Hand-over note after the visit to an aerial survey company that builds its own field equipment.

They want an electric survey drone with two wings in tandem and rotors at the wingtips that tilt. It takes off and lands vertically and cruises on its wings. They need 40 a year for their own crews, who now lose hours looking for a runway.

What they asked for:
- Payload 2.5 kg, take-off mass 22 kg at most with the payload aboard.
- One hour in the air, and 100 km/h when a job is far away.
- It travels ready to fly on a deck in their trailer. The clear space is 4,000 mm wide, 2,000 mm long and 400 mm high.
- Their camera heads bolt up with four M4 screws on an 84 mm circle, hang 130 mm below that face, and plug into an eight-pole M12 socket that gives 12 V at 2 A.
- Landings come down at up to 0.7 m/s. Drift can put 300 N sideways on one ground contact.
- The crew must be able to change a wing, a rotor unit or a landing leg in the field with hand tools.
- One action from outside must cut the power to every rotor.
- It stands outdoors in sun and dew. It does not fly in rain.

Cost: material and bought parts under €15,000 for each aircraft, and no more than €8,000 in all for moulds and forms.

Their own workshop will build it. They are woodworkers and light-metal fitters, and they order in what they cannot make. They have no laminating room and do not want one.

The designer's answer:

**What the brief asks in numbers**

With 2.5 kg aboard I size the drives for 23.3 kg, since my mass estimate without payload is 20.8 kg. Four rotors then lift 229 N. The centre of gravity lies 46 mm ahead of the middle, so each front rotor carries 229 × 606/1,120/2 = 62 N. Full thrust is set at 100 N per rotor. Payload and packs must hold at 3 g in flight: 75 N and 180 N. A 0.7 m/s landing on four feet, at 462 N each, asks for (4 × 462 + 229)/229 = 9 g: 221 N and 530 N. Trays, posts and their bonds have still to be worked out for that.

**1. Rotors below the wing, under a 400 mm lid**

The tilt axes lie 245 mm above the ground, 1,120 mm apart. The rotors hang below in hover and push from behind in cruise. The same motor and propeller turned upward would stand about 440 mm high. Lowering the wing by 40 mm to fit would push the front wing's tube through the belly skin. As built, the pod noses are the highest point, at 245 + 114 = 359 mm. The price is low blades, 41 mm over the ground.

**2. Wings that bend only one way**

Carbon skins need moulds and a laminating room; the brief caps the first and rules out the second. The skins are 0.8 mm birch aircraft plywood, bent hot over a form. Plywood bends well in one direction only. The wings keep one chord of 256 mm and the body one width of 516 mm, so their curved skins are plain bends. Wing area is 0.256 × 2 × (0.815 + 1.36) = 1.11 m². At 100 km/h, 22 kg needs a lift coefficient of 216/(473 × 1.11) = 0.41. The front wing is set at 5.5° and the rear at 2.5°.

Bending goes into bought carbon tube. The worst place is the root seam of the rear wing, where the 33.9/32 mm joiner takes nearly all the bending: 100 N × 1,147 mm / 788 mm³ = 146 MPa. The supplier must confirm the strength of so thin a wall before release. Each panel slides on its joiner, is clocked by an 8 mm pin and is held by one M5 bolt with a lock nut and clip under the hatch.

**3. A shallow body with most of its top open**

Belly and payload plate leave 160 mm for the camera head. Above lie a tray, 70 mm packs and a hatch of 516 × 1,020 mm. So large an opening costs torsional stiffness, so two cross beams and five square carbon braces close the box under the hatch. The payload plate is bolted through four posts to the power tray, so the thin belly need not carry the payload.

**4. Tilt drive inside the pod**

A pushrod from a servo in the wing is the obvious choice. Over the range of −15° to 105° its crank would keep only cos 60°, half its lever, at each end. Instead the servo rides in the pod and walks a 24-tooth pinion round a fixed 48-tooth gear.
- Need: the thrust line crosses the tilt axis, so thrust gives no tilt torque. In cruise, motor and blades hang out level: 0.576 kg × 9.81 × 0.139 m + 0.126 kg × 9.81 × 0.187 m = 1.0 N m, plus gusts and acceleration.
- Servo: 5.5 N m at stall, doubled to 11 N m. I rate the joint at 4 N m steady and 10 peak.
- Teeth: 11 N m / 24 mm = 458 N, or about 458/(8 × 0.4) = 143 MPa in the 7075 gear.
- Bearings: two 6804, 73 mm apart. The rotor hangs midway, so each takes 50 N at full thrust. At the servo's stall the gear mesh adds 458/cos 20° × 60/73 = 400 N on the outer one.
- Axle: 7075, 20 mm outside. The 14 mm bore is there for the leads. Its weakest section is the waist inside the wing, 21.5 mm over a 19 mm bore: at most 100 N × 75 mm / 381 mm³ = 20 MPa.

A 3 mm dowel takes the tilt torque into the wing, and two M3 screws keep the axle in. The pod comes off whole with those two screws and one plug.

**5. Motor and propeller**

The propeller is 660 mm across with three blades of 440 mm pitch. The motor gives 0.087 N m per ampere and is rated at 2.9 N m. The front rotors hover at about 2.53 N m, 87 % of that. Diagonal rotors turn alike, so their torques cancel.

**6. Energy and the main cut-off**

Two bought packs in series hold 44.4 V × 33 Ah = 1,465 Wh. An hour at an average of 1,100 W takes 75 %. They lie in the front bay between two chocks that can move 10 mm either way for balance. A loop plug on the left side sits in the link between the packs, so pulling it takes the 44 V from every rotor. Each wing has a 60 A fuse and a twisted 12 AWG pair, through the root connector and the hollow axle to the pod's controller.

**7. Legs meant to be changed**

Each leg is a 15 × 1.5 mm 7075 tube on a rubber foot. At 300 N sideways it sees 300 × 167/196 = 256 MPa, about half its yield. A foot that gives 8 mm at 600 N stores 2.4 J, so three feet take the 5.7 J of a 0.7 m/s landing while the rotors carry the weight. One screw, reached from the open bay, frees a bent leg.

**Making, at 40 a year**
- Bulkheads, ribs, trays, longerons: birch plywood, laser-cut. Tabs on bulkheads and trays set their places, so the body needs few jigs.
- Side beams: 3 mm plywood, routed to half thickness between fittings.
- Edge strips and stringers: sawn spruce.
- Pod shells, fins, leg sockets, chocks, nose cover: PA12, printed from powder. The double-curved ones would otherwise need moulds.
- Root and tip ribs, cheeks, tie bars, hubs: 6061, milled; seats that must line up are cut in one set-up.
- Axles and their sockets: turned. Pinions: hobbed alloy steel.
- Bought: motors, servos, controllers, blades in balanced sets, carbon tube, packs, avionics, connectors, catches.

**Assembly and service**
1. Bond anchor nuts to the trays; fit the payload posts and the power board; join trays, bulkheads, ribs, cross beams and braces, then the side beams and longerons.
2. Add nose and tail skins, sleeves, belly, payload plate and legs.
3. Fit fuses, chocks and avionics from above, and screw in the wing sockets from outside; they come out the same way.
4. Thread ribs on each spar, add stringers and the tip rib with its axle socket, lay the loom, and bond on the skins. Slide each panel on its joiner and lock it.
5. Build and wire each pod on its axle at the bench, then plug it into the wing.
6. Fit propellers, strap in the packs, balance, close the hatch.

**Check against the brief**
- Trailer deck: met. 3,520 mm wide, 1,780 long over the turning blades, 359 high.
- 22 kg with 2.5 kg of payload: missed. The estimate is 23.3 kg; at 22 kg it carries 1.2 kg. Smaller packs would close the gap but cost the hour. Before release the buyer must choose: 1.2 kg for the hour, or 2.5 kg on 4.7 kg of packs, set further forward for balance, for 1,465 × 4.7/6.0 × 75 % / 1,100 W = 47 minutes. The smaller packs' size and place have still to be worked out; the model has the 1,465 Wh packs.
- Camera head: met. M4 threads on 84 mm and the eight-pole M12 socket with its 12 V, 2 A feed are there, with 30 mm left under the head, 22 with the feet squashed.
- One hour: to be tested; it rests on the 1,100 W average.
- 100 km/h: to be tested. At 3,900 rpm the pitch gives 0.44 × 65 = 28.6 m/s, 103 km/h, so little is in hand.
- Landing: the leg holds by calculation; its printed socket and bonds are to be tested. Whether the trays hold at 9 g is open.
- Field changes: met for wing, pod and leg.
- Power cut: met, by the loop plug.
- Sun and dew: paint and hatch gaskets serve it; to be tested.
- Cost: not costed; parts and forms must be priced against €15,000 and €8,000 before release. Plywood skins, printed shells and bought tube serve both limits.

**Blades too close to the ground**

A rear blade touches the ground at 1.8° of bank, and at 1.8° × 33/41 = 1.4° with the feet squashed, so safe clearance is missed. The drone needs a pad level within 1°, rotors braked at touchdown, and pods held within 3° below 0.5 m. A strike can throw splinters at the crew, so before release the legs must grow by 30 mm and pass landing tests: 1.8° × 71/41 = 3.1° of bank, or 2.8° on squashed feet, for 389 mm of height and 300 × 197/196 = 302 MPa in the leg. The leg sockets and their bonds have still to be worked out for that longer lever, and so has the wings' dip at touchdown. The model still has the short legs.

Weak spots that stay open:
- The tilt has no brake; the servo holds it. Whether the drone can land with one servo dead must be worked out before release; if not, each tilt needs a second servo, since a brake could not turn a pod back from cruise to hover.
- The shell that carries the fin is still to be tested under the fin's highest side load.

design.py (build123d, millimetres) builds the pieces and their assembly, and ends with product, the parts list, where each made piece names the folder of its shop programs. Its other words: bodies: what moves as one, the first standing still; joins: how the copies of a body hold; joints: a tree, each at 0 in the pose drawn; couples: gears, screws, belts and cables; cables: drawn only; order: each copy with the way it comes from, and how far; show: about six seconds of the product at work; yearly: how many are made in a year; spec: the ratings, loads, sizes and flows of such a product; drives: what moves each axis; tools: tool points with their payload; balances: it walks, flies, swims or balances. Part 1 of 4:

FILE: design.py
"""Tandem-wing VTOL drone with four tilting wingtip pods, in hover. x along the span, y aft, z up."""
import functools
import math

from build123d import *


# Layout
AXIS_Y, AXIS_Z = 560, 245  # tilt axes, ahead of and behind the middle
HALF, FRONT_TIP, REAR_TIP = 258, 815, 1360  # fuselage side and wing tips, from the centreline
TILT = (-15, 105)  # 0 is hover, 90 cruise
# The blades hang 41 over the ground. It takes off from a pad that is level within 1 degree over the span, and its rotors are braked at touchdown.
GROUND_TILT = 3  # below 0.5 m the autopilot holds the pods within this, which leaves the blades 35 and still gives 12 N m of yaw
GLUE, BARRIER = 0.1, 0.15  # bond line; between carbon and aluminium it holds a ply of glass cloth
PRESS = 0.02  # a dowel's hole is reamed so much under size
CORNER = 3.2  # relief at a tab's root

# Wing: y from the leading edge, z from the chord line
CHORD, THICK, CAMBER = 256, 42, 5
INCIDENCE, DECALAGE = 4, 3  # the wings' mean angle, and how much steeper the front one is than the rear; it trims at about 85 km/h
SKIN, SKIN_FROM = 0.8, 4.5  # face grain along the span; it starts in the leading edge's rebate
AXLE_AT, SPAR_AT = (114, 5), (69, 4)
LOCKS_AT = ((205, 3), (22, 1))  # of the front and the rear panels, both under the hatch
PINS_AT = ((176, 4), (190, 4))  # of the front and the rear panels, so that neither seats at the other's station
SPAR_D, SPAR_BORE, JOINER_BORE, JOINER_IN, JOINER_STOP = 36, 34, 32, 200, 12  # roll-wrapped carbon tube
ROD_HEIGHT, ROD_BACK, ROD_COVE, EDGE_STRIP_END = 20, 10, 5.5, 252  # the strips of the leading and the trailing edge end here
STRINGER, STRINGERS_AT = (2, 5), (42, 96, 146, 196)  # under both skins, so that no free panel is wider than 55
RIB, END_RIB, RIB_FLOOR, RIB_RIM, RIB_TAIL, END_RIB_TAIL = 2, 6, 1.2, 3, 242, 248
FRONT_RIBS, REAR_RIBS, BEARING_RIB = 5, 9, 62  # the last two, face to face, carry the axle's socket, so far from the tip
RIB_WINDOWS, ROOT_WINDOWS = ((17, 37), (151, 191)), ((29, 47), (138, 168))
TIP_POCKETS = ((14, 47), (135, 178), (181, 222))
PIN_D, PIN_L, PIN_PROUD, PIN_NOSE = 8, 26, 20, 5  # the incidence pin is home in its bush before the contacts meet, 8 off the seat
BUSH_D, BUSH_FLANGE = 10, (15, 1)
# A panel is locked by a bolt that stays in its root rib: the nut draws the rib onto a steel bush, not onto the wood, and a clip backs the nut
LOCK_L, LOCK_BUSH_D, LOCK_FLANGE, LOCK_NUT, LOCK_WIRE, LOCK_CLIP_AT = 20, 9, (15, 1.5), 6.2, 1.2, 11.6
PLUG, MAIN_PLUG, PLUG_FLANGE = (24, 11, 34), (32, 15, 42), 5  # connectors: width, height and distance of their screws
PLUG_SINK = (6, 2)  # counterbores of the wing plug's screws
SOCKET_PLATE = (52, 28)  # behind a wing socket, which goes in from outside

# Fuselage: lines as (y, z)
DECK, KEEL, SHELL, BEAM, PLATE = 270, 166, 0.8, 3, 2.5
NOSE = ((-674, 246), (-672, 253), (-660, 262), (-640, 267), (-610, 269.5), (-575, DECK))
TAIL = ((530, DECK), (600, 266), (690, 247), (775, 216.5))
CHIN = (NOSE[0], (-671, 237), (-655, 222), (-620, 200), (-560, 175.5), (-525, 168), (-490, KEEL))
RUMP = ((490, KEEL), (600, 173), (700, 193), (775, 214))
NOSE_ROD_Y, NOSE_ROD_Z, TAIL_STRIP_Y = -667, (235.5, 255), (758, 772)  # strips that back the seams of nose and tail
HATCH_Y, LEDGE_Y, LEDGE, JOGGLE, JOGGLE_R = 510, 479, 2.8, 6, 14  # the decks step down to carry the hatch
BEAM_TOP = DECK - LEDGE - SHELL
INNER = HALF - BEAM
BAY_Y, END_Y, FRAME_RIB_X = 85, 487, 86  # bulkheads, and the ribs of nose and tail
TAB, SIDE_TABS, TRAY_TABS, MIDDLE_TABS, POST = 20, (190, 238), (-60, 60), (-20, 20), 15
TRAY_Z = KEEL + SHELL + POST
# Between bulkheads and fittings the beams are routed to half their thickness from inside: sill, lintel and the spans of each row
BEAM_POCKETS = ((174, 226, ((-436, -240), (-220, -93), (-77, 77), (93, 436))), (232, 257, ((-330, -145), (110, 240), (310, 436))), (184, 220, ((-565, -497), (497, 645))))
LONGERON_W, LONGERON_Y = 14, 505
# Under the hatch five braces close the open body into a torsion box
CROSS_W, GUSSET, SHELF, SHELF_TONGUE = 28, (84, 50, 35), (56, 40), (40, 12)  # a cross beam's gussets: depth, width and taper
BRACE, BRACE_BORE, BRACE_X, BRACE_SHORT = 8, 6.5, 236, 5  # square carbon tube; it ends so far from a bulkhead's middle
CROSS_Z = BEAM_TOP - BEAM - PLATE - 2 * GLUE
BAY_WINDOWS, END_WINDOWS = ((65, 86, 194, 246), (170, 70, 194, 246)), ((150, 80, 192, 246),)  # x, width, sill and lintel
NOSE_WINDOWS = ((-538, 219, 76), (-599, 212, 26), (-644, 243, 26))  # y, z and diameter
TAIL_WINDOWS = ((515, 198, 40), (579, 219, 76), (655, 219, 56), (708, 218, 30))
HATCH_SKIN, HATCH_CORE, HATCH_LINER, CORE_SIZE = 0.6, 4, 0.4, (474, 954)  # the core is rigid structural foam
CORE_CELLS, CORE_CELL, CORE_WEB = (6, 12), (62, 60), 14
# Free sizes of semi-closed-cell EPDM foam, under 4 kPa at the hatch's squeeze of a third: 60 N in all
GASKET_W, SIDE_GASKET, END_GASKET, GASKET_TOP = 5, 4.5, 3, 269.9
PAD, PAD_X, PADS_Y = (10, 20), 246.5, (-290, 0, 290)  # they hold the hatch's sides down against suction
PULL_TAB = (20, 0.4, 12, 26)  # peels the hatch off its pads, on the right side: width, thickness, bonded and hanging length
KEEPER, KEEPER_WINDOW = (8, 48, 2.5), (110, 198)  # the ramp under which a catch's cam turns: flat, whole width and rise; its window's width and sill
CAP_X, CAP_Y, CAP_SCREW, DECK_SCREW = 226, 486, (248, 497), (237, 525)
CLEAT = (24, 9, 5)  # takes a deck's corner screw
CATCH_Y, CATCH_D, CATCH_FACE, CATCH_DROP, CAM_REACH = 463, 19, 26, 16, 32
CATCH_FLATS, CATCH_BLOCK = 16, (70, 34)  # the usual 19 x 16 cut-out of a cam lock, in a hard block
LEG_X, LEG_Y, LEG_D, LEG_WALL, LEG_TOP = 226, 456, 15, 1.5, 222
FOOT, FOOT_D = 20, 19  # rubber under each leg: it gives 8 at 600 N, a landing at 0.7 m/s
LEG_SCREWS, SOCKET_WALL, SOCKET_BACK = ((-18, 200), (18, 200)), 2, 3
LEG_LOCK_Z, LEG_LOCK_SEAT, INSERT = 214, 13.5, (4, 4)  # a leg slides into its socket, and one screw pins it from the open bay
STRAP_W, STRAP_Y, STRAP, BOX_W, BOX_Y, BOX_Z = 74, -535, 3.8, 64, -685, (244, 275)  # nose cover and its camera box
COVER_ROOM, COVER_WALL = ((-683.4, 247), (-540, 247), (-540, 272.3), (-590, 272.3), (-626, 270.9), (-655, 273.4), (-682, 273.4), (-683.4, 272)), 1.6  # on both sides of the camera
CAMERA, CAMERA_Z, CAMERA_LEAD_Y = 14, 265.5, -630
PITOT_X, PITOT_Y, PITOT_Z, PITOT_TIP, PITOT_D, PITOT_L = -141, -665, 231, -725, 5, 85
# The probe takes the ram air only. Static air comes from a flush port in each flat side, where the pressure is within 4 % of the free stream's dynamic head
STATIC_AT, STATIC_D, NIPPLE, TEE_AT, TEE = (-230, 205), 5, (2, 7), (-82, 238), 8
GNSS_Y, GNSS_SIZE = 541, (58, 30, 3)
SIDE_Z, SWITCH_Y, MAIN_PLUG_Y, CHARGE_Y, SCOOP_Y = 240, 95, -25, -115, (-365, 275)
ANTENNAS = ((-150, 352), (150, 352))

# Equipment on the trays, as (x, y) and size: packs in front, power board and payload in the middle, avionics behind
# With leads and paint the packs put the centre of gravity at y = -52 in hover and -28 in cruise, 9 % of the chord ahead of the neutral point at -6;
# the full payload draws it to -46 and -25. Packs and chocks can go one hole either way, which moves it by 3.
PACK, PACK_X, PACK_Y = (92, 212, 70), 56, -260
CHOCK, CHOCK_FOOT, CHOCK_X, CHOCK_HOLES, CHOCK_GUSSET = (170, 3, 16), (14, 43, 4), 62, (8, 18, 28, 38), 2  # a wall on two feet; the screws take the middle holes
TRAY_W, RAILS_X, SHORT_RAIL_X, STRAP_PITCH, STRAP_SIZE = 236, (-113, 0, 113), 51, 130, (25, 1.5)
PILOT_AT, PILOT, DAMPERS, DAMPER = (0, 285), (50, 88, 22), (66, 70), 12  # on its gel mounts it swings at 20 Hz, under the rotors' 42 and the blades' 125
COMPASS_AT, COMPASS = (0, 470), (20, 20, 7)  # far from the packs' leads, and midway between those of the rear wings
STUD, ANCHOR = 6, (9, 0.8, 5, 4)  # what is serviced is screwed from the open side into bonded anchor nuts: base, its thickness, barrel and height
MODEM_AT, MODEM, MODEM_HOLES = (-50, 403), (58, 84, 20), (68, 70)
RECEIVER_AT, GNSS_UNIT_AT, AIRSPEED_AT, MODULE = (76, 285), (76, 422), (-146, -380), (28, 44, 11)
POWER_AT, POWER_BOARD, SERVO_AT, SERVO_BOARD, BOARD, BOARD_EDGE, STANDOFF = (0, 0), (130, 120), (0, 165), (130, 110), 2.0, 5, 8
BATTERY_WINDOWS = (*(((side * PACK_X, PACK_Y + y), (66, 84)) for side in (-1, 1) for y in (-52, 52)), *(((side * 28, -394), (36, 40)) for side in (-1, 1)),
                   ((-60, -463), (80, 28)), ((57, -432), (90, 30)))
POWER_WINDOWS = ((POWER_AT, (66, 110)), ((-90, 0), (36, 130)), ((90, 0), (36, 130)))
AVIONICS_WINDOWS = (*(((side * 57, y), (90, size)) for side in (-1, 1) for y, size in ((SERVO_AT[1], 82), (232, 22))), ((57, 360), (90, 60)), ((-57, 344), (90, 28)),
                    ((-76, 285), (56, 64)), (MODEM_AT, (50, 70)), ((34, 422), (44, 44)), *(((side * 57, 463), (90, 24)) for side in (-1, 1)))
# Terminals on the boards, from each board's middle; the four wing outputs stand in a grid
PLUS_AT, MINUS_AT, POWER_OUTS, XT60_PITCH, AUX_OUT_AT, METER_AT, SPARE_POWER_AT = (36, -42), (-36, -42), (108, 26), 7.2, (32, 50), (-32, 53), (-58, 40)
TERMINAL_PINS, TERMINAL_PITCH, TERMINAL_HOLE = 6, 2.54, 1.5  # the square field of a press-fit M8 terminal
AUX_IN_AT, METER_IN_AT, PWM_AT, OUTLET_X = (32, -49), (-32, -49), (0, 49), 58
WING_ROWS, RADIO_POWER_AT, PAYLOAD_POWER_AT, PILOT_POWER_AT = (-32, -11), (-OUTLET_X, 10), (OUTLET_X, 10), (OUTLET_X, 31)
PAYLOAD, PAYLOAD_HOLES, PAYLOAD_T, PAYLOAD_SOCKET_AT = 100, 84, 6, (146, 45)  # bolted to the tray at its corners; the payload takes four M4 on an 84 circle
FUSE_AT, FUSE, FUSE_EAR = (0, -113), (80, 26, 26), (6, 3)  # a holder's screws stand so far beyond its ends, in ears so thick
CHARGE_FUSES_AT, CHARGE_FUSE = ((-60, -432), (18, -466)), (40, 24, 22)
# Contacts of the connectors, as place and diameter
WING_POLES = (((-7.5, 0), 3.5), ((7.5, 0), 3.5), *(((x, y), 1) for x in (-2, 2) for y in (-2, 2)))
POD_POLES = (((-4, 0), 3.5), ((4, 0), 3.5), *(((x, y), 1) for x in (-1.2, 1.2) for y in (-4.5, 4.5)))
MAIN_POLES, CHARGE_POLES = [((x, 0), 10) for x in (-8, 8)], [((x, y), d) for x in (-7.5, -2.5, 2.5, 7.5) for y, d in ((-1.5, 3), (3, 1))]

# Pod: x outboard from the wing tip, z up from the tilt axis
# Rows: x, leading edge, trailing edge, thickness, width at the trailing edge, place of the crest, fullness of the nose
POD_ROWS = (
    (1.5, 113, -102, 53, 28, 0.45, 2.5),
    (16, 114, -102, 55, 42, 0.45, 2.5),
    (30, 114, -102, 56, 54, 0.45, 2.5),
    (45, 114, -102, 57, 57, 0.45, 2.5),
    (59, 113, -102, 57, 54, 0.45, 2.5),
    (73, 111, -102, 56, 42, 0.45, 2.5),
    (87, 107, -102, 51, 26, 0.43, 2.4),
    (101, 102, -102, 43, 13, 0.41, 2.2),
    (116, 95, -102, 34, 5, 0.38, 2.1),
    (130, 87, -103, 28, 2, 0.36, 2),
)
FIN_TIP = (400, -61, -143, 9, 2, 0.36, 2)
POD_WALL, COLLAR_WALL, FIN_WALL, FIN_PLUG, FIN_WEBS = 1.2, 1.6, 0.9, 12, (0.25, 0.5)
POD_WALLS = (*[COLLAR_WALL] * 2, *[POD_WALL] * 5, *[COLLAR_WALL] * 2)  # row by row: thicker at both ends, where the shape turns fast
COLLAR_X, SEAM = 116.2, 0.4  # from here outward shell A goes right round the fin's plug
FIN_PIN_AT, FIN_PIN = (124, 19), (3, 30)  # through collar and plug
VENT = (42, -70, -33)  # in both flanks, round the controller's fins: width, bottom and top
MOTOR_X, TIE_Z, SHELL_SEATS = 45, 78, (22, 27)  # the shell's screws go into the tie bars
SADDLE, SADDLE_PLAY = (70, 3), 0.05  # ribs by which each shell bears on the cheeks
LONG_SADDLE = (240, 0.5)  # shell A carries the fin: its saddles run from nose to tail, so far over the cheeks' tops, and two webs tie its collar to them
NOSE_WEB, NOSE_WEB_Z, GUSSET_Y = 2, 87, 8.5  # full depth, ahead of the cheeks; a gusset joins it to the upper screw's boss
TAIL_WEB, TAIL_WEB_Y, LEAD_WAY = 7, (13.8, 18.5, 4), 36  # through the lower boss; its edge over the cheeks, over the motor's leads and at the collar

# Tilt joint
# The pod is built on its axle, which plugs into one bore in the wing: a dowel clocks it and takes the tilt torque, and two cross screws keep it in
AXLE_D, AXLE_BORE, AXLE_IN, AXLE_OUT, AXLE_FIT, AXLE_LEAD = 20, 14, 66, 90, 0.02, 0.8
FLANGE_D, FLANGE, SHOULDER_D, SPACER_BORE = 37, 3, 23, 20.2
SHANK_D, SHANK_FIT, LANDS, WAIST_D, WAIST_RAMP = 24, 0.04, (26, 10), 21.5, 4  # the shank bears on a land at each end
PLUG_BORE, PLUG_BORE_L, DRILL_POINT = 19, 37, 140
TUBE_D, TUBE_L, TUBE_BACK, TUBE_FLANGE, TUBE_LEAD, BAND_D, RIB_PLAY = 26, 68, 0.2, 2, 0.4, 27, 0.4  # the socket; glue fills its play in the plain ribs
KEY_ANGLE = sum(TILT) / 2 + INCIDENCE  # keyway and dowel lie so far ahead of the wing's upright
DOWEL, DOWEL_R, NOTCH_FLOOR, NOTCH_PLAY = (3, 12), 16, 14.3, 0.03  # the play is a tenth of a degree
CROSS_AT, FLAT_W, PILLAR = 20, 8, (6, 3.2, 7)  # a cross screw's head lies on a pillar, which is bonded to a flat of the socket and ends flush with the skin
POD_PLUG, SHROUD, LOOM_SOCKET = (22, 2, 10), (18, 16, 9), (21, 22)  # the plug's collar, its height, and the depth of the plug in the axle
BIGHT = (106, 166, 62)  # slack in the wing's last bay, by which the loom's socket is drawn out of the tip: its ends and its depth
BEARING_D, BEARING_W, SEAT_D, LIP_D = 32, 7, 31.98, 29  # 6804 in an N7 seat
CHEEK, CHEEK_X, CHEEK_BOSS, CHEEK_TOP, CHEEK_FOOT, CHEEK_ENDS = 8, (5, 85), 41, 83, -102.5, (28, 22)
TIE_W, TIE_H, TIE_HOLES, TIE_DEEP, FOOT_HOLES, FOOT_DEEP = 16, 8, 9, 10, 12, 10
TIE_L = CHEEK_X[1] - CHEEK_X[0] - 2 * CHEEK
MODULE_M, GEAR_TEETH, PINION_TEETH, BACKLASH = 1, 48, 24, 0.05
CENTRES = MODULE_M * (GEAR_TEETH + PINION_TEETH) / 2
GEAR_X, GEAR_W, GEAR_HUB, GEAR_HUB_D, PINION_X, PINION_W = 60, 8, 4.5, 28, 64, 9
GEAR_L = GEAR_W + GEAR_HUB
KEY, KEY_L, KEY_DEEP, KEYWAY_TOP = 3, 10, 1.8, 11.4  # DIN 6885 A, small for the axle's thin wall
STOP_R, STOP_D, STOP_L, GAP_R, GAP_ANGLE = 21.5, 6, 20, 18, 71.5  # the pin meets the gap's ends 2 to 5 degrees past the range
SHIM, CLIP, GROOVE_D, GROOVE_W = 0.5, 1.2, 19, 1.3  # DIN 988, picked to take up the end play, and DIN 471
GROOVE_X = CHEEK_X[1] + SHIM - (GROOVE_W - CLIP) / 2
SERVO, SERVO_OUTPUT, SERVO_UP, SERVO_DOWN, SERVO_EAR, SERVO_HOLES = (40, 20), 10, 9, 29.5, 2.5, (48, 10)
SERVO_Z = CENTRES + SERVO[0] / 2 - SERVO_OUTPUT
SERVO_PLAY = (0.25, 0.4)  # the case is screwed down against the window's far end, where the mesh pushes it: that end sets the gears' centres
SPLINE_D, SPLINE_ROOT, SPLINE_TEETH, SPLINE_L = 8, 7, 15, 7.5
ESC, ESC_HOLES, ESC_FINS = (52, 35, 33), 28, (11, 3.8, 1.2, 60, 28)  # fins: number, pitch, thickness, width over them and length

# Motor and propeller
MOTOR_D, MOTOR_L, MOTOR_SEAT = 60, 62, 71
STATOR_D, STATOR_L = 50, 35  # the longest stack that the bell takes
MOTOR_PCD, PROP_PCD, SPIGOT, MOTOR_PLATE, LEAD_R, LEAD_D = 30, 20, 8, 4, 21, 10
MOTOR_Z = CHEEK_FOOT - MOTOR_PLATE
BLADES, HUB, CLAMP, ARM_W, ARM_R, BLADE_HOLES, BLADE_ROOT, ROOT_FROM = 3, 6, 2, 24, 44, (23, 37), 6.5, 15
HUB_Z = MOTOR_Z - MOTOR_SEAT - HUB
PITCH = 440  # coarse enough to push at 100 km/h
# Rows: radius, leading edge, trailing edge, thickness, share of the pitch
BLADE_ROWS = (
    (40, 10.5, -10.5, 5.8, 0),
    (60, 13, -15, 6, 0.2),
    (85, 19, -24, 5.5, 0.6),
    (115, 22, -31, 4.8, 0.88),
    (150, 22, -31, 4.4, 1),
    (185, 20, -28, 4.4, 1),
    (220, 17, -25, 4.2, 1),
    (255, 13, -21, 3.6, 1),
    (290, 7, -18, 2.7, 1),
    (315, 0, -17, 1.9, 1),
    (330, -8, -16, 1.3, 1),
)
BLADE_EDGE, BLADE_HOLE, SHANK_BLEND = 0.8, 4.1, (66, 14, 2)  # the root block runs out into the blade: radius, width and thickness there

# Diagonal rotors turn alike, so that their torques cancel
# Front left, front right, rear left, rear right: side, y, wing tip, hand of the propeller, angle of its first blade
PODS = ((-1, -AXIS_Y, FRONT_TIP, -1, 357), (1, -AXIS_Y, FRONT_TIP, 1, 188), (-1, AXIS_Y, REAR_TIP, 1, 226), (1, AXIS_Y, REAR_TIP, -1, 274))
M3, M4, M5, SINK, PAYLOAD_SINK = 3.4, 4.5, 5.5, 6.8, 9.2  # clearance holes, and the countersinks for M3 and M4
UP, DOWN = (Align.CENTER, Align.CENTER, Align.MIN), (Align.CENTER, Align.CENTER, Align.MAX)


def grid(size, at=(0, 0)):
    """The four corners of a hole pattern."""
    return [(at[0] + i * size[0] / 2, at[1] + j * size[1] / 2) for i in (-1, 1) for j in (-1, 1)]


def polar(radius, count, start=0):
    return [(radius * math.cos(a), radius * math.sin(a)) for a in (math.radians(start + 360 * k / count) for k in range(count))]


def board_holes(size, at=(0, 0)):
    return grid((size[0] - 2 * BOARD_EDGE, size[1] - 2 * BOARD_EDGE), at)


# ---------------------------------------------------------------- wings

def incidence(y):
    return INCIDENCE - math.copysign(DECALAGE / 2, y)


def wing_place(x, y):
    """The wing's own frame at that station."""
    return Pos(x, y, AXIS_Z) * Rot(-incidence(y), 0, 0) * Pos(0, -AXLE_AT[0], -AXLE_AT[1])


def on_root(at, y):
    """Where a point of the wing section lies on the fuselage side, as (y, z)."""
    point = (wing_place(0, y) * Pos(0, *at)).position
    return point.Y, point.Z


def aerofoil(side, depth=0.0, end=CHORD, start=0.0):
    """Points of the upper (1) or lower (-1) surface, or of a line so deep under it. Four-digit thickness on a parabolic camber line."""
    def surface(s):
        u = s * s
        half = 5 * THICK * (0.2969 * s - 0.126 * u - 0.3516 * u**2 + 0.2843 * u**3 - 0.1036 * u**4) + SKIN * u
        return Vector(u * CHORD, half + side * 4 * CAMBER * u * (1 - u))

    first, last = math.sqrt(start / CHORD), math.sqrt(end / CHORD)
    points = [] if start else [(depth, 0)]
    for s in (first + (last - first) * k / 20 for k in range(len(points), 21)):
        way = (surface(s + 1e-5) - surface(s)).normalized()
        point = surface(s) + Vector(way.Y, -way.X) * depth
        points.append((point.X, side * point.Y))
    return points[:-1] + [(end, points[-1][1])]


def wing_section(depth, end):
    upper, lower = aerofoil(1, depth, end), aerofoil(-1, depth, end)
    with BuildSketch() as section:
        with BuildLine():
            Spline(*upper)
            Spline(*lower)
            Line(upper[-1], lower[-1])
        make_face()
    return section.sketch


def rib_outline(end):
    """The room inside the skins, behind the leading edge's strip."""
    with BuildSketch() as outline:
        add(wing_section(SKIN + GLUE, end))
        Rectangle(2 * (ROD_BACK + GLUE), THICK, mode=Mode.SUBTRACT)
    return outline.sketch


def stringer_places():
    """On the skins' inner faces, with y pointing out of the wing."""
    lines = {side: Edge.make_spline([Vector(at) for at in aerofoil(side, SKIN + GLUE, RIB_TAIL)]) for side in (1, -1)}
    spots = [(side, *on_line(line, at)) for side, line in lines.items() for at in STRINGERS_AT]
    return [Location(Plane(point, x_dir=(side * normal.Y, -side * normal.X, 0))) for side, point, normal in spots]


def rib_windows(spans, rim):
    """Lightening windows between stations, with a rim of that width."""
    with BuildSketch() as windows:
        for start, end in spans:
            with Locations(((start + end) / 2, 0)):
                Rectangle(end - start, 2 * THICK)
        add(wing_section(SKIN + rim, max(end for _, end in spans) + 2), mode=Mode.INTERSECT)
        fillet(windows.vertices(), 2.2)
    return windows.sketch


def wing_skin_middle(side):
    return Edge.make_spline([Vector(at) for at in aerofoil(side, SKIN / 2, start=SKIN_FROM)])


def wing_skin_holes(side, tip, ends):
    """For a cross screw's pillar, at the left (-1) or right (1) end. A lower skin has both, and the one at the root is the panel's drain."""
    places = [skin_hole(wing_skin_middle(side), end * ((tip - HALF) / 2 - CROSS_AT), AXLE_AT[0], side) for end in ends]
    return [(place.offset(SKIN / 2), PILLAR[0] + 2 * GLUE) for place in places]


def make_wing_skin(side, tip, ends=(-1, 1)):
    outer, inner = aerofoil(side, start=SKIN_FROM), aerofoil(side, SKIN, start=SKIN_FROM)
    with BuildPart() as skin:
        with BuildSketch(*[Plane.YZ.offset(end * (tip - HALF) / 2) for end in (-1, 1)]):
            with BuildLine():
                Spline(*outer)
                Spline(*inner)
                Line(outer[0], inner[0])
                Line(outer[-1], inner[-1])
            make_face()
        loft(ruled=True)
        for place, d in wing_skin_holes(side, tip, ends):
            with Locations(place):
                Hole(d / 2, 4)
    return skin.part


def make_front_upper_skin():
    return make_wing_skin(1, FRONT_TIP, [1])


def make_left_front_upper_skin():
    return make_wing_skin(1, FRONT_TIP, [-1])


def make_front_lower_skin():
    return make_wing_skin(-1, FRONT_TIP)


def make_rear_upper_skin():
    return make_wing_skin(1, REAR_TIP, [1])


def make_left_rear_upper_skin():
    return make_wing_skin(1, REAR_TIP, [-1])


def make_rear_lower_skin():
    return make_wing_skin(-1, REAR_TIP)


def make_wing_rib():
    with BuildPart() as rib:
        with BuildSketch():
            add(rib_outline(RIB_TAIL))
            with Locations((ROD_BACK, 0)):
                Circle(ROD_COVE - GLUE)
            for at, d in ((SPAR_AT, SPAR_D + GLUE), (AXLE_AT, TUBE_D + RIB_PLAY)):  # the socket's hole is the cable way too
                with Locations(at):
                    Circle(d / 2, mode=Mode.SUBTRACT)
            with Locations(*stringer_places()):
                Rectangle(STRINGER[0] + 2 * GLUE, 2 * (STRINGER[1] + GLUE), mode=Mode.SUBTRACT)
            add(rib_windows(RIB_WINDOWS, RIB_RIM + 1.5), mode=Mode.SUBTRACT)
        extrude(amount=RIB)
    return rib.part


def plug_screws():
    return [(AXLE_AT[0] + way * PLUG[2] / 2, AXLE_AT[1]) for way in (-1, 1)]


def make_root_rib():
    """Either face may lie on the fuselage. The plug is unscrewed from that face and drawn out through the rear window."""
    with BuildPart() as rib:
        with BuildSketch():
            add(rib_outline(END_RIB_TAIL))
            add(rib_windows(ROOT_WINDOWS, RIB_RIM), mode=Mode.SUBTRACT)
            with Locations(AXLE_AT):
                RectangleRounded(PLUG[0] + 0.4, PLUG[1] + 0.4, 3, mode=Mode.SUBTRACT)
        extrude(amount=END_RIB)
        for places, d in (([SPAR_AT], SPAR_D + 2 * BARRIER), (LOCKS_AT, 5), (PINS_AT, PIN_D - PRESS)):
            with Locations(*places):
                Hole(d / 2)
        with Locations(*[Plane((*at, z), z_dir=(0, 0, way)) for at in plug_screws() for z, way in ((0, -1), (END_RIB, 1))]):
            CounterBoreHole(M3 / 2, PLUG_SINK[0] / 2, PLUG_SINK[1])
    return rib.part


def dowel_at(axle=AXLE_AT, way=1):
    (y, z), = polar(DOWEL_R, 1, 90 + KEY_ANGLE)
    return axle[0] + y, axle[1] + way * z


def make_tip_rib(side):
    """Closed on its outboard face, z = 0; the pockets and the spar's socket open inboard."""
    with BuildPart() as rib:
        extrude(rib_outline(END_RIB_TAIL), END_RIB, dir=(0, 0, -side))
        with BuildSketch(Plane.XY.offset(-side * RIB_FLOOR)):
            add(rib_windows(TIP_POCKETS, RIB_RIM))
            with Locations(SPAR_AT):
                Circle(SPAR_D / 2 + BARRIER)
        extrude(amount=END_RIB, dir=(0, 0, -side), mode=Mode.SUBTRACT)
        for at, d in ((AXLE_AT, TUBE_D + GLUE), (dowel_at(), DOWEL[0] - PRESS)):
            with Locations(at):
                Hole(d / 2)
    return rib.part


def make_left_tip_rib():
    return make_tip_rib(-1)


def make_right_tip_rib():
    return make_tip_rib(1)


def stringer_length(tip):
    return tip - HALF - 2 * END_RIB - 1


def make_rod(tip):
    """The leading edge: a moulded strip with a rebate for each skin and a cove in its back."""
    with BuildPart() as rod:
        with BuildSketch():
            add(wing_section(0, RIB_TAIL))
            Rectangle(2 * (SKIN_FROM - GLUE), THICK, mode=Mode.INTERSECT)
        with BuildSketch():
            add(wing_section(SKIN + GLUE, RIB_TAIL))
            Rectangle(2 * ROD_BACK, ROD_HEIGHT, mode=Mode.INTERSECT)
            with Locations((ROD_BACK, 0)):
                Circle(ROD_COVE, mode=Mode.SUBTRACT)
        extrude(amount=tip - HALF)
    return rod.part


def make_front_rod():
    return make_rod(FRONT_TIP)


def make_rear_rod():
    return make_rod(REAR_TIP)


def make_stringer(tip):
    with BuildPart() as stringer:
        Box(*STRINGER, stringer_length(tip), align=(Align.CENTER, Align.MAX, Align.MIN))
    return stringer.part


def make_front_stringer():
    return make_stringer(FRONT_TIP)


def make_rear_stringer():
    return make_stringer(REAR_TIP)


def make_edge_strip(tip):
    """The land on which the skins close at the trailing edge."""
    corners = [aerofoil(side, SKIN + GLUE, at)[-1] for side in (-1, 1) for at in (EDGE_STRIP_END, RIB_TAIL + GLUE)[::side]]
    with BuildPart() as strip:
        with BuildSketch():
            Polygon(*corners, align=None)
        extrude(amount=stringer_length(tip))
    return strip.part


def make_front_edge_strip():
    return make_edge_strip(FRONT_TIP)


def make_rear_edge_strip():
    return make_edge_strip(REAR_TIP)


def make_joiner():
    with BuildPart() as joiner:
        add(make_tube(SPAR_BORE - 0.1, JOINER_BORE, 2 * (HALF + JOINER_IN)))
        chamfer(joiner.edges().filter_by(GeomType.CIRCLE).group_by(SortBy.RADIUS)[-1], 0.5)
    return joiner.part


def make_joiner_stop():
    """Bonded into a spar; it keeps the joiner in the middle."""
    return make_tube(SPAR_BORE - 2 * GLUE, 0, JOINER_STOP)


def make_tube(d, bore, length):
    with BuildPart() as tube:
        Cylinder(d / 2, length, align=UP)
        if bore:
            Hole(bore / 2)
    return tube.part


# ---------------------------------------------------------------- fuselage

def fair(points, first, last, depth=0.0, upto=1.0):
    """A fair line through points, or one so deep to the right of it."""
    line = Edge.make_spline([Vector(p) for p in points], [Vector(first).normalized(), Vector(last).normalized()], scale=False)
    if not depth:
        return line
    spots = [upto * (k / 24) ** 1.6 for k in range(25)]
    ways = [line % t for t in spots]
    return Edge.make_spline([line @ t + Vector(w.Y, -w.X) * depth for t, w in zip(spots, ways)], [ways[0], ways[-1]], scale=False)


def deck_line(end, depth=0.0, upto=1.0):
    """The top of the nose (-1) or tail (1) from the hatch's ledge outward, as edges."""
    crown = fair(NOSE, (0, 1), (1, 0), depth) if end < 0 else fair(TAIL, (1, 0), (1, -0.4), depth, upto)
    lean = depth * LEDGE / JOGGLE / 2
    with BuildLine() as step:
        FilletPolyline((end * LEDGE_Y, DECK - LEDGE - depth), (end * (HATCH_Y + 2 + lean), DECK - LEDGE - depth),
                       (end * (HATCH_Y + 2 + JOGGLE + lean), DECK - depth), crown @ (end < 0), radius=JOGGLE_R)
    return [*step.edges(), crown]


def belly_line(depth=0.0, upto=1.0):
    chin, rump = fair(CHIN, (0, -1), (1, 0), -depth), fair(RUMP, (1, 0), (1, 0.3), -depth, upto)
    return [chin, Edge.make_line(chin @ 1, rump @ 0), rump]


def strip(outer, inner):
    """The section of a skin between two lines."""
    a, b = Wire(outer), Wire(inner)
    ends = zip(*(sorted((w @ 0, w @ 1), key=lambda p: p.X) for w in (a, b)))
    return Face(Wire([*outer, *inner, *(Edge.make_line(p, q) for p, q in ends)]))


@functools.cache
def side_profile(depth):
    """The room between the skins."""
    nose, tail, belly = deck_line(-1, depth), deck_line(1, depth, 0.98), belly_line(depth, 0.98)
    ledge = Edge.make_line((-LEDGE_Y, DECK - LEDGE - depth), (LEDGE_Y, DECK - LEDGE - depth))
    return Face(Wire([*nose, ledge, *tail, Edge.make_line(tail[-1] @ 1, belly[-1] @ 1), *belly]))


def on_line(line, y):
    """The point of a line at that y, and the way square to it, upward."""
    low, high = 0, 1
    for _ in range(30):
        t = (low + high) / 2
        low, high = (t, high) if (line @ t).X < y else (low, t)
    return line @ t, Vector(-(line % t).Y, (line % t).X)


def skin_hole(line, x, y, outward):
    """A plane on the skin's outer face whose z points out of the fuselage."""
    point, normal = on_line(line, y)
    return Plane((x, point.X, point.Y), x_dir=(1, 0, 0), z_dir=Vector(0, normal.X, normal.Y) * outward)


def payload_bolts():
    return grid((PAYLOAD_HOLES, PAYLOAD_HOLES))


def payload_threads():
    return polar(PAYLOAD_HOLES / 2, 4)


def belly_holes():
    flat = lambda x, y: Plane((x, y, KEEL), z_dir=(0, 0, -1))
    return [*((flat(*at), LEG_D + 0.5) for at in grid((2 * LEG_X, 2 * LEG_Y))), *((flat(*at), 6.5) for at in ANTENNAS),  # 6.5 for SMA
            *((flat(*at), M4) for at in payload_bolts() + payload_threads()), (flat(*PAYLOAD_SOCKET_AT), 12.2),
            (skin_hole(belly_line()[0], PITOT_X, PITOT_Y, -1), 10)]


def deck_holes(end):
    lead = skin_hole(deck_line(end)[-1], 0, CAMERA_LEAD_Y if end < 0 else GNSS_Y, 1)
    screws = [(side * x, end * y, z) for side in (-1, 1) for (x, y), z in ((CAP_SCREW, DECK - LEDGE), (DECK_SCREW, DECK))]
    return [(lead, 6), *((Plane(at), M3) for at in screws)]


def make_skin(outer, inner, holes):
    with BuildPart() as skin:
        with BuildSketch(Plane.YZ.offset(-HALF), Plane.YZ.offset(HALF)):
            add(strip(outer, inner))
        loft(ruled=True)
        for place, d in holes:
            with Locations(place):
                Hole(d / 2, 4)
    return skin.part


def make_belly_skin():
    return make_skin(belly_line(), belly_line(SHELL), belly_holes())


def make_nose_skin():
    return make_skin(deck_line(-1), deck_line(-1, SHELL), deck_holes(-1))


def make_tail_skin():
    return make_skin(deck_line(1), deck_line(1, SHELL), deck_holes(1))


def make_nose_rod():
    """Moulded to the inside of the nose; both skins are bonded onto it."""
    with BuildPart() as rod:
        with BuildSketch():
            add(side_profile(SHELL + GLUE))
            with Locations((NOSE_ROD_Y, NOSE_ROD_Z[0])):
                Rectangle(HALF, NOSE_ROD_Z[1] - NOSE_ROD_Z[0], align=(Align.MAX, Align.MIN), mode=Mode.INTERSECT)
        extrude(amount=INNER - GLUE, both=True)
    return rod.part


def make_tail_strip():
    """The wedge on which the skins close at the tail."""
    lines = belly_line(SHELL + GLUE)[-1], deck_line(1, SHELL + GLUE)[-1]
    with BuildPart() as wedge:
        with BuildSketch():
            Polygon(*[on_line(line, y)[0] for line, way in zip(lines, (1, -1)) for y in TAIL_STRIP_Y[::way]], align=None)
        extrude(amount=INNER - GLUE, both=True)
    return wedge.part


def flange_size(size):
    return size[2] + 8, size[1] + 3


def socket_cut_out(size):
    with BuildSketch() as cut_out:
        RectangleRounded(size[0] + 0.4, size[1] + 0.4, 3)
        with Locations(*polar(size[2] / 2, 2)):
            Circle(M3 / 2)
    return cut_out.sketch


def make_socket_plate():
    """Bonded behind a beam, z = 0; it carries a wing socket's anchor nuts."""
    with BuildPart() as plate:
        with BuildSketch():
            RectangleRounded(*SOCKET_PLATE, 4)
            add(socket_cut_out(PLUG), mode=Mode.SUBTRACT)
        extrude(amount=-PLATE)
    return plate.part


def make_side_beam(side):
    """z = 0 is its outer face."""
    with BuildPart() as beam:
        with BuildSketch():
            add(side_profile(SHELL + GLUE))
            with Locations(*[(y, z) for y in (-END_Y, -BAY_Y, BAY_Y, END_Y) for z in SIDE_TABS]):
                SlotCenterToCenter(TAB, PLATE + 2 * GLUE, rotation=90, mode=Mode.SUBTRACT)
            for (front, rear), d in (((SPAR_AT, SPAR_AT), SPAR_D), (LOCKS_AT, LOCK_BUSH_D), (PINS_AT, BUSH_D)):
                with Locations(on_root(front, -AXIS_Y), on_root(rear, AXIS_Y)):
                    Circle((d + GLUE) / 2, mode=Mode.SUBTRACT)
            with Locations(*[Location(on_root(AXLE_AT, y), -incidence(y)) for y in (-AXIS_Y, AXIS_Y)]):
                RectangleRounded(*(v + 0.4 for v in flange_size(PLUG)), 3, mode=Mode.SUBTRACT)
            with Locations(*[(y, SIDE_Z) for y in SCOOP_Y]):
                SlotOverall(50, 12, mode=Mode.SUBTRACT)  # cooling air
            with Locations(STATIC_AT):
                Circle((STATIC_D + GLUE) / 2, mode=Mode.SUBTRACT)
            if side < 0:
                for y, size in ((MAIN_PLUG_Y, MAIN_PLUG), (CHARGE_Y, PLUG)):
                    with Locations((y, SIDE_Z)):
                        add(socket_cut_out(size), mode=Mode.SUBTRACT)
                with Locations((SWITCH_Y, SIDE_Z)):
                    Circle(6.2 / 2, mode=Mode.SUBTRACT)
        extrude(amount=BEAM, dir=(0, 0, -side))
        with BuildSketch(Plane.XY.offset(-side * BEAM / 2)):
            for sill, lintel, spans in BEAM_POCKETS:
                for start, end in spans:
                    with Locations(((start + end) / 2, (sill + lintel) / 2)):
                        RectangleRounded(end - start, lintel - sill, 8)
        extrude(amount=BEAM, dir=(0, 0, -side), mode=Mode.SUBTRACT)
    return beam.part


def make_left_beam():
    return make_side_beam(-1)


def make_right_beam():
    return make_side_beam(1)


def tabs(places, angle, reach):
    """Tabs that point along the angle, and the reliefs at their roots."""
    with BuildSketch() as tongues:
        with Locations(*[Location(at, angle) for at in places]):
            Rectangle(2 * reach, TAB)
    with BuildSketch() as reliefs:
        with Locations(*[Location(at, angle) for at in places]), Locations(*[(0, way * (TAB + CORNER) / 2) for way in (-1, 1)]):
            Circle(CORNER / 2)
    return tongues.sketch, reliefs.sketch


def make_frame(top, windows, slots, holes=()):
    """A bulkhead. Slots: x, z and width of the tabs that it takes."""
    floor = KEEL + SHELL + GLUE
    with BuildPart() as frame:
        with BuildSketch():
            with Locations((0, (floor + top) / 2)):
                Rectangle(2 * INNER, top - floor)
            with Locations((-INNER, BEAM_TOP), (INNER, BEAM_TOP)):
                Rectangle(2 * LONGERON_W + 3, 2 * (BEAM + GLUE), mode=Mode.SUBTRACT)
            for side, angle in ((1, 0), (-1, 180)):
                tongues, reliefs = tabs([(side * INNER, z) for z in SIDE_TABS], angle, BEAM)
                add(tongues)
                add(reliefs, mode=Mode.SUBTRACT)
            for x, width, low, lintel in windows:
                with Locations(*[(at, (low + lintel) / 2) for at in {x, -x}]):
                    RectangleRounded(width, lintel - low, 12, mode=Mode.SUBTRACT)
            for x, z, width in slots:
                with Locations((x, z + PLATE / 2)):
                    SlotCenterToCenter(width, PLATE + 2 * GLUE, mode=Mode.SUBTRACT)
            for at in holes:
                with Locations(at):
                    Circle(M3 / 2, mode=Mode.SUBTRACT)
        extrude(amount=PLATE / 2, both=True)
    return frame.part


def make_bay_bulkhead():
    """Its two outer slots take a long tray, and the inner ones the power tray. A cross beam is its top flange."""
    return make_frame(CROSS_Z - GLUE, BAY_WINDOWS, [(x, TRAY_Z, TAB) for x in TRAY_TABS + MIDDLE_TABS])


def leg_screws(side):
    return [(side * LEG_X + x, z) for x, z in LEG_SCREWS]


def make_end_bulkhead():
    """A catch's cam rides down the ramp in the middle window, and draws the hatch onto its gasket."""
    flat, width, rise = KEEPER
    slots = [(x, TRAY_Z, TAB) for x in TRAY_TABS] + [(side * FRAME_RIB_X, CROSS_Z, SHELF_TONGUE[0]) for side in (-1, 1)]
    with BuildPart() as bulkhead:
        add(make_frame(BEAM_TOP - GLUE, (*END_WINDOWS, (0, *KEEPER_WINDOW, DECK - CATCH_DROP + rise)), slots, leg_screws(-1) + leg_screws(1)))
        with BuildSketch():
            with Locations((0, DECK - CATCH_DROP)):
                Polygon((-width / 2, rise), (-flat / 2, 0), (flat / 2, 0), (width / 2, rise), align=None)
        extrude(amount=PLATE / 2, both=True)
    return bulkhead.part


def make_frame_rib(end, windows, far):
    """From an end bulkhead to the strip in the nose or the tail."""
    near = END_Y + PLATE / 2
    with BuildPart() as rib:
        with BuildSketch():
            add(side_profile(SHELL + GLUE))
            with Locations((end * (near + far) / 2, DECK)):
                Rectangle(far - near, 2 * DECK, mode=Mode.INTERSECT)
            for y, z, d in (*windows, (*on_root(SPAR_AT, end * AXIS_Y), SPAR_D + GLUE)):
                with Locations((y, z)):
                    Circle(d / 2, mode=Mode.SUBTRACT)
        extrude(amount=RIB / 2, both=True)
    return rib.part


def make_nose_rib():
    return make_frame_rib(-1, NOSE_WINDOWS, -NOSE_ROD_Y - GLUE)


def make_tail_rib():
    return make_frame_rib(1, TAIL_WINDOWS, TAIL_STRIP_Y[0] - GLUE)


def make_longeron():
    with BuildPart() as longeron:
        with BuildSketch():
            Rectangle(2 * LONGERON_Y, LONGERON_W)
            with Locations((-CAP_SCREW[1], 0), (CAP_SCREW[1], 0)):
                Circle(M3 / 2, mode=Mode.SUBTRACT)
        extrude(amount=BEAM)
    return longeron.part


def make_cross_beam():
    """Lies on a bay bulkhead and under the longerons; the braces are bonded under its gussets."""
    depth, width, taper = GUSSET
    quarter = ((INNER - GLUE, depth / 2), (INNER - width, depth / 2), (INNER - width - taper, CROSS_W / 2))
    with BuildPart() as beam:
        with BuildSketch():
            Polygon(*[(x * a, y * b) for a, b in ((1, 1), (-1, 1), (-1, -1), (1, -1)) for x, y in quarter[::a * b]], align=None)
        extrude(amount=PLATE)
    return beam.part


def make_brace_shelf():
    """Takes a brace's outer end. Its tongue, +y, passes through the end bulkhead and forks over a rib of the nose or tail."""
    front = (Align.CENTER, Align.MIN)
    with BuildPart() as shelf:
        with BuildSketch() as outline:
            Rectangle(*SHELF, align=(Align.CENTER, Align.MAX))
            fillet(outline.vertices().group_by(Axis.Y)[0], 6)
            Rectangle(SHELF_TONGUE[0], PLATE + SHELF_TONGUE[1], align=front)
            with Locations((0, PLATE - GLUE)):
                Rectangle(RIB + 2 * GLUE, SHELF[1], align=front, mode=Mode.SUBTRACT)
        extrude(amount=PLATE)
    return shelf.part


def fuse_screws(at, size):
    return [(at[0] + x, at[1]) for x, _ in polar(size[0] / 2 + FUSE_EAR[0], 2)]


def all_fuse_screws():
    return fuse_screws(FUSE_AT, FUSE) + [screw for at in CHARGE_FUSES_AT for screw in fuse_screws(at, CHARGE_FUSE)]


def chock_screws():
    return [at for y in CHOCK_HOLES[1:-1] for at in grid((2 * CHOCK_X, PACK[1] + 2 * y), (0, PACK_Y))]


def make_tray(front, rear, tabs_x, holes, windows):
    """Between the bulkheads at front and rear. Holes: pairs of places and diameter."""
    with BuildPart() as tray:
        with BuildSketch():
            with Locations((0, (front + rear) / 2)):
                Rectangle(TRAY_W, rear - front - PLATE)
            for y, angle in ((front + PLATE / 2, -90), (rear - PLATE / 2, 90)):
                tongues, reliefs = tabs([(x, y) for x in tabs_x], angle, PLATE)
                add(tongues)
                add(reliefs, mode=Mode.SUBTRACT)
            for places, d in holes:
                with Locations(*places):
                    Circle(d / 2, mode=Mode.SUBTRACT)
            for at, size in windows:
                with Locations(at):
                    RectangleRounded(*size, 10, mode=Mode.SUBTRACT)
        extrude(amount=PLATE)
    return tray.part


def strap_places():
    return grid((2 * PACK_X, STRAP_PITCH), (0, PACK_Y))


def make_battery_tray():
    with BuildPart() as tray:
        add(make_tray(-END_Y, -BAY_Y, TRAY_TABS, [(all_fuse_screws() + chock_screws(), M3)], BATTERY_WINDOWS))
        with BuildSketch():
            with Locations(*[(x + way * (PACK[0] / 2 + 1), y) for x, y in strap_places() for way in (-1, 1)]):
                SlotCenterToCenter(STRAP_SIZE[0] - 1, CORNER, rotation=90)
        extrude(amount=PLATE, mode=Mode.SUBTRACT)
    return tray.part


def make_power_tray():
    return make_tray(-BAY_Y, BAY_Y, MIDDLE_TABS, [(board_holes(POWER_BOARD, POWER_AT), M3), (payload_bolts(), M4)], POWER_WINDOWS)


def make_avionics_tray():
    return make_tray(BAY_Y, END_Y, TRAY_TABS, [(board_holes(SERVO_BOARD, SERVO_AT) + grid(DAMPERS, PILOT_AT) + grid(MODEM_HOLES, MODEM_AT), M3)], AVIONICS_WINDOWS)


def make_battery_chock():
    """The packs bear on its face y = 0. Each foot is screwed to the tray twice."""
    (length, wall, height), (width, reach, thick), front = CHOCK, CHOCK_FOOT, (Align.CENTER, Align.MIN, Align.MIN)
    with BuildPart() as chock:
        Box(length, wall, height, align=front)
        chamfer(chock.edges().group_by(Axis.Z)[-1].sort_by(Axis.Y)[0], 1.5)
        with Locations((-CHOCK_X, 0), (CHOCK_X, 0)):
            Box(width, reach, thick, align=front)
        with BuildSketch(*[Plane.YZ.offset(side * CHOCK_X + way * (width - CHOCK_GUSSET) / 2) for side, way in grid((2, 2))]):
            Polygon((wall, thick), (CHOCK_HOLES[-1], thick), (wall, height), align=None)
        extrude(amount=CHOCK_GUSSET / 2, both=True)
        with Locations(*[(side * CHOCK_X, y) for side in (-1, 1) for y in CHOCK_HOLES]):
            Hole(M3 / 2)
    return chock.part


def make_rail(bay):
    """The web between a tray and the belly."""
    with BuildPart() as rail:
        Box(bay - PLATE, POST - GLUE, RIB, align=(Align.CENTER, Align.MAX, Align.CENTER))
    return rail.part


def make_tray_rail():
    return make_rail(END_Y - BAY_Y)


def make_short_rail():
    return make_rail(2 * BAY_Y)


def make_payload_plate():
    """z = 0 faces the payload."""
    with BuildSketch() as window:
        RectangleRounded(PAYLOAD - 12, PAYLOAD - 12, 26)
        with Locations(*payload_threads()):
            Circle(6, mode=Mode.SUBTRACT)
        fillet(window.vertices().filter_by(lambda v: min(abs(v.X), abs(v.Y)) < 8), 3)
    with BuildPart() as plate:
        with BuildSketch():
            RectangleRounded(PAYLOAD, PAYLOAD, 10)
            add(window.sketch, mode=Mode.SUBTRACT)
            with Locations(*payload_threads()):
                Circle(4 / 2, mode=Mode.SUBTRACT)
        extrude(amount=PAYLOAD_T)
        with Locations(*[Plane((*at, 0), z_dir=(0, 0, -1)) for at in payload_bolts()]):
            CounterSinkHole(M4 / 2, PAYLOAD_SINK / 2, counter_sink_angle=90)
    return plate.part

def catch_cut_out():
    with BuildSketch() as cut_out:
        Circle(CATCH_D / 2 + 0.15)
        Rectangle(CATCH_FLATS + 0.3, 2 * CATCH_D, mode=Mode.INTERSECT)
    return cut_out.sketch


def make_hatch_layer(thickness, size=CORE_SIZE):
    with BuildPart() as layer:
        with BuildSketch():
            RectangleRounded(*size, 2)
            with Locations(*grid((2 * HALF, 2 * HATCH_Y))):
                if size[0] > 2 * CAP_X and size[1] > 2 * CAP_Y:
                    RectangleRounded(2 * (HALF - CAP_X) + 1, 2 * (HATCH_Y - CAP_Y) + 1, 2, mode=Mode.SUBTRACT)
            with Locations((0, -CATCH_Y), (0, CATCH_Y)):
                add(catch_cut_out(), mode=Mode.SUBTRACT)
        extrude(amount=thickness)
    return layer.part


def make_catch_block():
    """Stands in the core's place under a catch, and takes the squeeze of its nut. The origin is the catch."""
    with BuildPart() as block:
        with BuildSketch():
            with Locations((0, CORE_SIZE[1] / 2 - CATCH_Y)):
                Rectangle(*CATCH_BLOCK, align=(Align.CENTER, Align.MAX))
            add(catch_cut_out(), mode=Mode.SUBTRACT)
        extrude(amount=HATCH_CORE)
    return block.part


def make_hatch_skin():
    return make_hatch_layer(HATCH_SKIN, (2 * HALF, 2 * HATCH_Y))


def make_hatch_core():
    with BuildPart() as core:
        with BuildSketch():
            RectangleRounded(*CORE_SIZE, 2)
            with Locations((0, -CORE_SIZE[1] / 2), (0, CORE_SIZE[1] / 2)):
                Rectangle(CATCH_BLOCK[0] + 4 * GLUE, 2 * CATCH_BLOCK[1] + 4 * GLUE, mode=Mode.SUBTRACT)
            with GridLocations(CORE_CELL[0] + CORE_WEB, CORE_CELL[1] + CORE_WEB, *CORE_CELLS):
                RectangleRounded(*CORE_CELL, 8, mode=Mode.SUBTRACT)
        extrude(amount=HATCH_CORE)
    return core.part


def make_hatch_liner():
    return make_hatch_layer(HATCH_LINER)


def make_gasket(length, thickness):
    with BuildPart() as gasket:
        Box(length, GASKET_W, thickness, align=DOWN)
    return gasket.part


def make_side_gasket():
    return make_gasket(2 * LEDGE_Y, SIDE_GASKET)


def make_end_gasket():
    return make_gasket(2 * HALF - 1, END_GASKET)


def make_corner_cap(side):
    """Fills a notch of the hatch and locates it. The origin is its screw."""
    with BuildPart() as cap:
        with BuildSketch():
            with Locations((side * ((CAP_X + HALF) / 2 - CAP_SCREW[0]), (CAP_Y + HATCH_Y) / 2 - CAP_SCREW[1])):
                RectangleRounded(HALF - CAP_X, HATCH_Y - CAP_Y, 3)
        extrude(amount=LEDGE + 1.2)
        chamfer(cap.edges().group_by(Axis.Z)[-1], 1)
        Hole(M3 / 2)
    return cap.part


def make_right_cap():
    return make_corner_cap(1)


def make_left_cap():
    return make_corner_cap(-1)


def make_deck_cleat():
    """Its +x end is bonded to a side beam. The origin is its screw, on the deck's underside."""
    with BuildPart() as cleat:
        with BuildSketch():
            with Locations((INNER - DECK_SCREW[0] - CLEAT[0] / 2, 0)):
                RectangleRounded(*CLEAT[:2], 1)
            Circle(3 / 2, mode=Mode.SUBTRACT)
        extrude(amount=-CLEAT[2])
    return cleat.part


def make_leg_socket():
    """A corner block, open toward -y: it is bonded to the belly, a side beam and the end bulkhead, +y."""
    floor, rear = KEEL + SHELL + GLUE, (Align.CENTER, Align.MAX, Align.MIN)
    back, width, height = END_Y - PLATE / 2 - LEG_Y, 2 * (INNER - GLUE - LEG_X), LEG_TOP + 3 - floor
    lock = Plane((0, -LEG_LOCK_SEAT, LEG_LOCK_Z - floor), z_dir=(0, -1, 0))
    with BuildPart() as socket:
        with Locations((0, back)):
            Box(width, back + LEG_D, height, align=rear)
            with Locations((0, -SOCKET_BACK, SOCKET_WALL)):
                Box(width - 2 * SOCKET_WALL, back + LEG_D, height - 2 * SOCKET_WALL, align=rear, mode=Mode.SUBTRACT)
            Box(SOCKET_WALL, back, height, align=rear)
        Cylinder(LEG_D / 2 + 3, height, align=UP)
        with Locations(lock):
            Cylinder(INSERT[0] / 2 + 2.5, LEG_LOCK_SEAT, align=DOWN)
            CounterBoreHole(M3 / 2, INSERT[0] / 2, INSERT[1] + 1, LEG_LOCK_SEAT)
        Cylinder((LEG_D + 0.2) / 2, height - 3, align=UP, mode=Mode.SUBTRACT)
        Cone(LEG_D / 2 + 0.6, LEG_D / 2, 0.6, align=UP, mode=Mode.SUBTRACT)
        with Locations(*[Plane((x, back, z - floor), z_dir=(0, 1, 0)) for x, z in LEG_SCREWS]):
            Hole(M3 / 2, SOCKET_BACK + 1)
    return socket.part


def make_leg():
    with BuildPart() as leg:
        add(make_tube(LEG_D, LEG_D - 2 * LEG_WALL, LEG_TOP - FOOT))
        with Locations(Plane((0, 0, LEG_LOCK_Z - FOOT), z_dir=(0, 1, 0))):
            Hole(M3 / 2)
    return leg.part


def nose_body(depth):
    """The nose's section as a face across the middle, grown by -depth."""
    top, chin = fair(NOSE, (0, 1), (1, 0), depth), fair(CHIN, (0, -1), (1, 0), -depth)
    corner = Vector(CHIN[-1][0], DECK - depth)
    return Plane.YZ * Face(Wire([top, Edge.make_line(top @ 1, corner), Edge.make_line(corner, chin @ 1), chin]))


def make_nose_cover():
    """A strap with two beads that wraps over the nose, and the camera's box at its end."""
    with BuildPart() as cover:
        extrude(nose_body(-STRAP), STRAP_W / 2 - 1, both=True)
        for side in (-1, 1):
            extrude(Pos(side * (STRAP_W / 2 - 1.5), 0, 0) * nose_body(-STRAP - 1.2), 1.5, both=True)
        with Locations((0, STRAP_Y, BOX_Z[0])):
            Box(2 * STRAP_W, 200, 60, align=(Align.CENTER, Align.MAX, Align.MIN), mode=Mode.INTERSECT)
        with BuildSketch(Plane.YZ) as box:
            Polygon((BOX_Y, BOX_Z[0]), (-650, BOX_Z[0]), (-600, DECK), (-655, BOX_Z[1]), (BOX_Y, BOX_Z[1]), align=None)
            fillet(box.vertices().group_by(Axis.X)[0], 3)
        extrude(amount=BOX_W / 2, both=True)
        extrude(nose_body(-GLUE), STRAP_W, both=True, mode=Mode.SUBTRACT)
        with BuildSketch(Plane.YZ):  # room for the camera and its lead
            Polygon((BOX_Y + 1.5, CAMERA_Z - CAMERA / 2 - 0.1), (BOX_Y + 9, CAMERA_Z - CAMERA / 2 - 0.1), (BOX_Y + 9, 250), (-625, 250), (-625, 270.7),
                    (-655, CAMERA_Z + CAMERA / 2 + 0.4), (BOX_Y + 1.5, CAMERA_Z + CAMERA / 2 + 0.4), align=None)
        extrude(amount=CAMERA / 2 + 0.1, both=True, mode=Mode.SUBTRACT)
        with BuildSketch(*[Plane.YZ.offset(side * (BOX_W + CAMERA) / 4) for side in (-1, 1)]):
            Polygon(*COVER_ROOM, align=None)
        extrude(amount=(BOX_W - CAMERA) / 4 - COVER_WALL, both=True, mode=Mode.SUBTRACT)
        with Locations(Plane((0, BOX_Y, CAMERA_Z), z_dir=(0, -1, 0))):
            Hole(5.2, 3)
    return cover.part


def make_pitot_boss():
    with BuildPart() as boss:
        with BuildSketch(Plane.XZ.offset(645)):
            with Locations((0, PITOT_Z)):
                Circle(9)
        with BuildSketch(Plane.XZ.offset(680)):
            with Locations((0, PITOT_Z)):
                Circle(4.5)
        loft()
        extrude(nose_body(-GLUE), 20, both=True, mode=Mode.SUBTRACT)
        with Locations(Plane((0, -680, PITOT_Z), z_dir=(0, -1, 0))):
            Hole((PITOT_D + 0.2) / 2)
    return boss.part


def make_air_scoop():
    """A hood over a slot in the side beam, open toward -x."""
    with BuildPart() as scoop:
        for wall, mode in ((0, Mode.ADD), (1.5, Mode.SUBTRACT)):
            with BuildSketch(Plane.XZ):
                Polygon((-40 - wall, -wall), (40 - 6 * wall, -wall), (40 - 6 * wall, 1.5 - wall), (-5, 7 - wall), (-40 - wall, 7 - wall), align=None)
            extrude(amount=11 - 2 * wall, both=True, mode=mode)
    return scoop.part


# ---------------------------------------------------------------- pod shells and fin

def thinner(row, wall, x=None):
    """The row that lies a wall inside this one."""
    at, top, bottom, thick, base, crest, full = row
    lift = wall + 3.5 * max(0, 2 * wall + 1 - base)
    return at if x is None else x, top - 1.25 * wall, bottom + lift, thick - 2 * wall, max(base - 2 * wall, 1), crest, full


def pod_section(row, side=0, past=0.0):
    """The aerofoil of a row; with a side, the half toward that y, reaching so far past the middle."""
    x, top, bottom, thick, base, crest, full = row
    shares = [(k / 12) ** 2 for k in range(13)]
    nose = lambda u: thick / 2 * (1 - (1 - u / crest) ** full) ** 0.5
    tail = lambda u: base / 2 + (thick - base) / 2 * (1 - ((u - crest) / (1 - crest)) ** 1.9)
    flank = lambda way: [Vector(x, way * (nose(u) if u < crest else tail(u)) - side * past * (1 - u) ** 60, top + (bottom - top) * u) for u in shares]
    points = flank(side) if side else flank(-1)[::-1] + flank(1)[1:]
    line = Edge.make_spline(points, parameters=list(range(len(points))))
    heel = [Vector(x, -side * past, bottom)] if side else []
    return Wire([line, *(Edge.make_line(p, q) for p, q in zip([points[-1], *heel], [*heel, points[0]]))])


def fin_plug(wall):
    """The inner end face of the fin's plug, which reaches into the pod: the fin's root section, so far inside it."""
    return Face(pod_section(thinner(POD_ROWS[-1], wall, POD_ROWS[-1][0] - FIN_PLUG)))


def make_shell_webs():
    """What carries the fin in shell A, before the skin trims it."""
    (inner, outer), (flank, leads, collar), far = CHEEK_X, TAIL_WEB_Y, MOTOR_D
    with BuildPart() as webs:
        with Locations((0, 0, NOSE_WEB_Z)):
            Box(COLLAR_X, 2 * far, NOSE_WEB, align=(Align.MIN, Align.CENTER, Align.CENTER))
        with Locations((MOTOR_X, GUSSET_Y, TIE_Z)):
            Box(SADDLE[1], far - GUSSET_Y, NOSE_WEB_Z - TIE_Z, align=(Align.CENTER, Align.MIN, Align.MIN))
        with BuildSketch(Plane.XY.offset(-TIE_Z)):
            Polygon((0, flank), (inner + CHEEK, flank), (MOTOR_X - LEAD_WAY / 2, leads), (MOTOR_X + LEAD_WAY / 2, leads), (outer - CHEEK, flank), (outer, flank),
                    (COLLAR_X, collar), (COLLAR_X, far), (0, far), align=None)
        extrude(amount=TAIL_WEB / 2, both=True)
    return webs.part
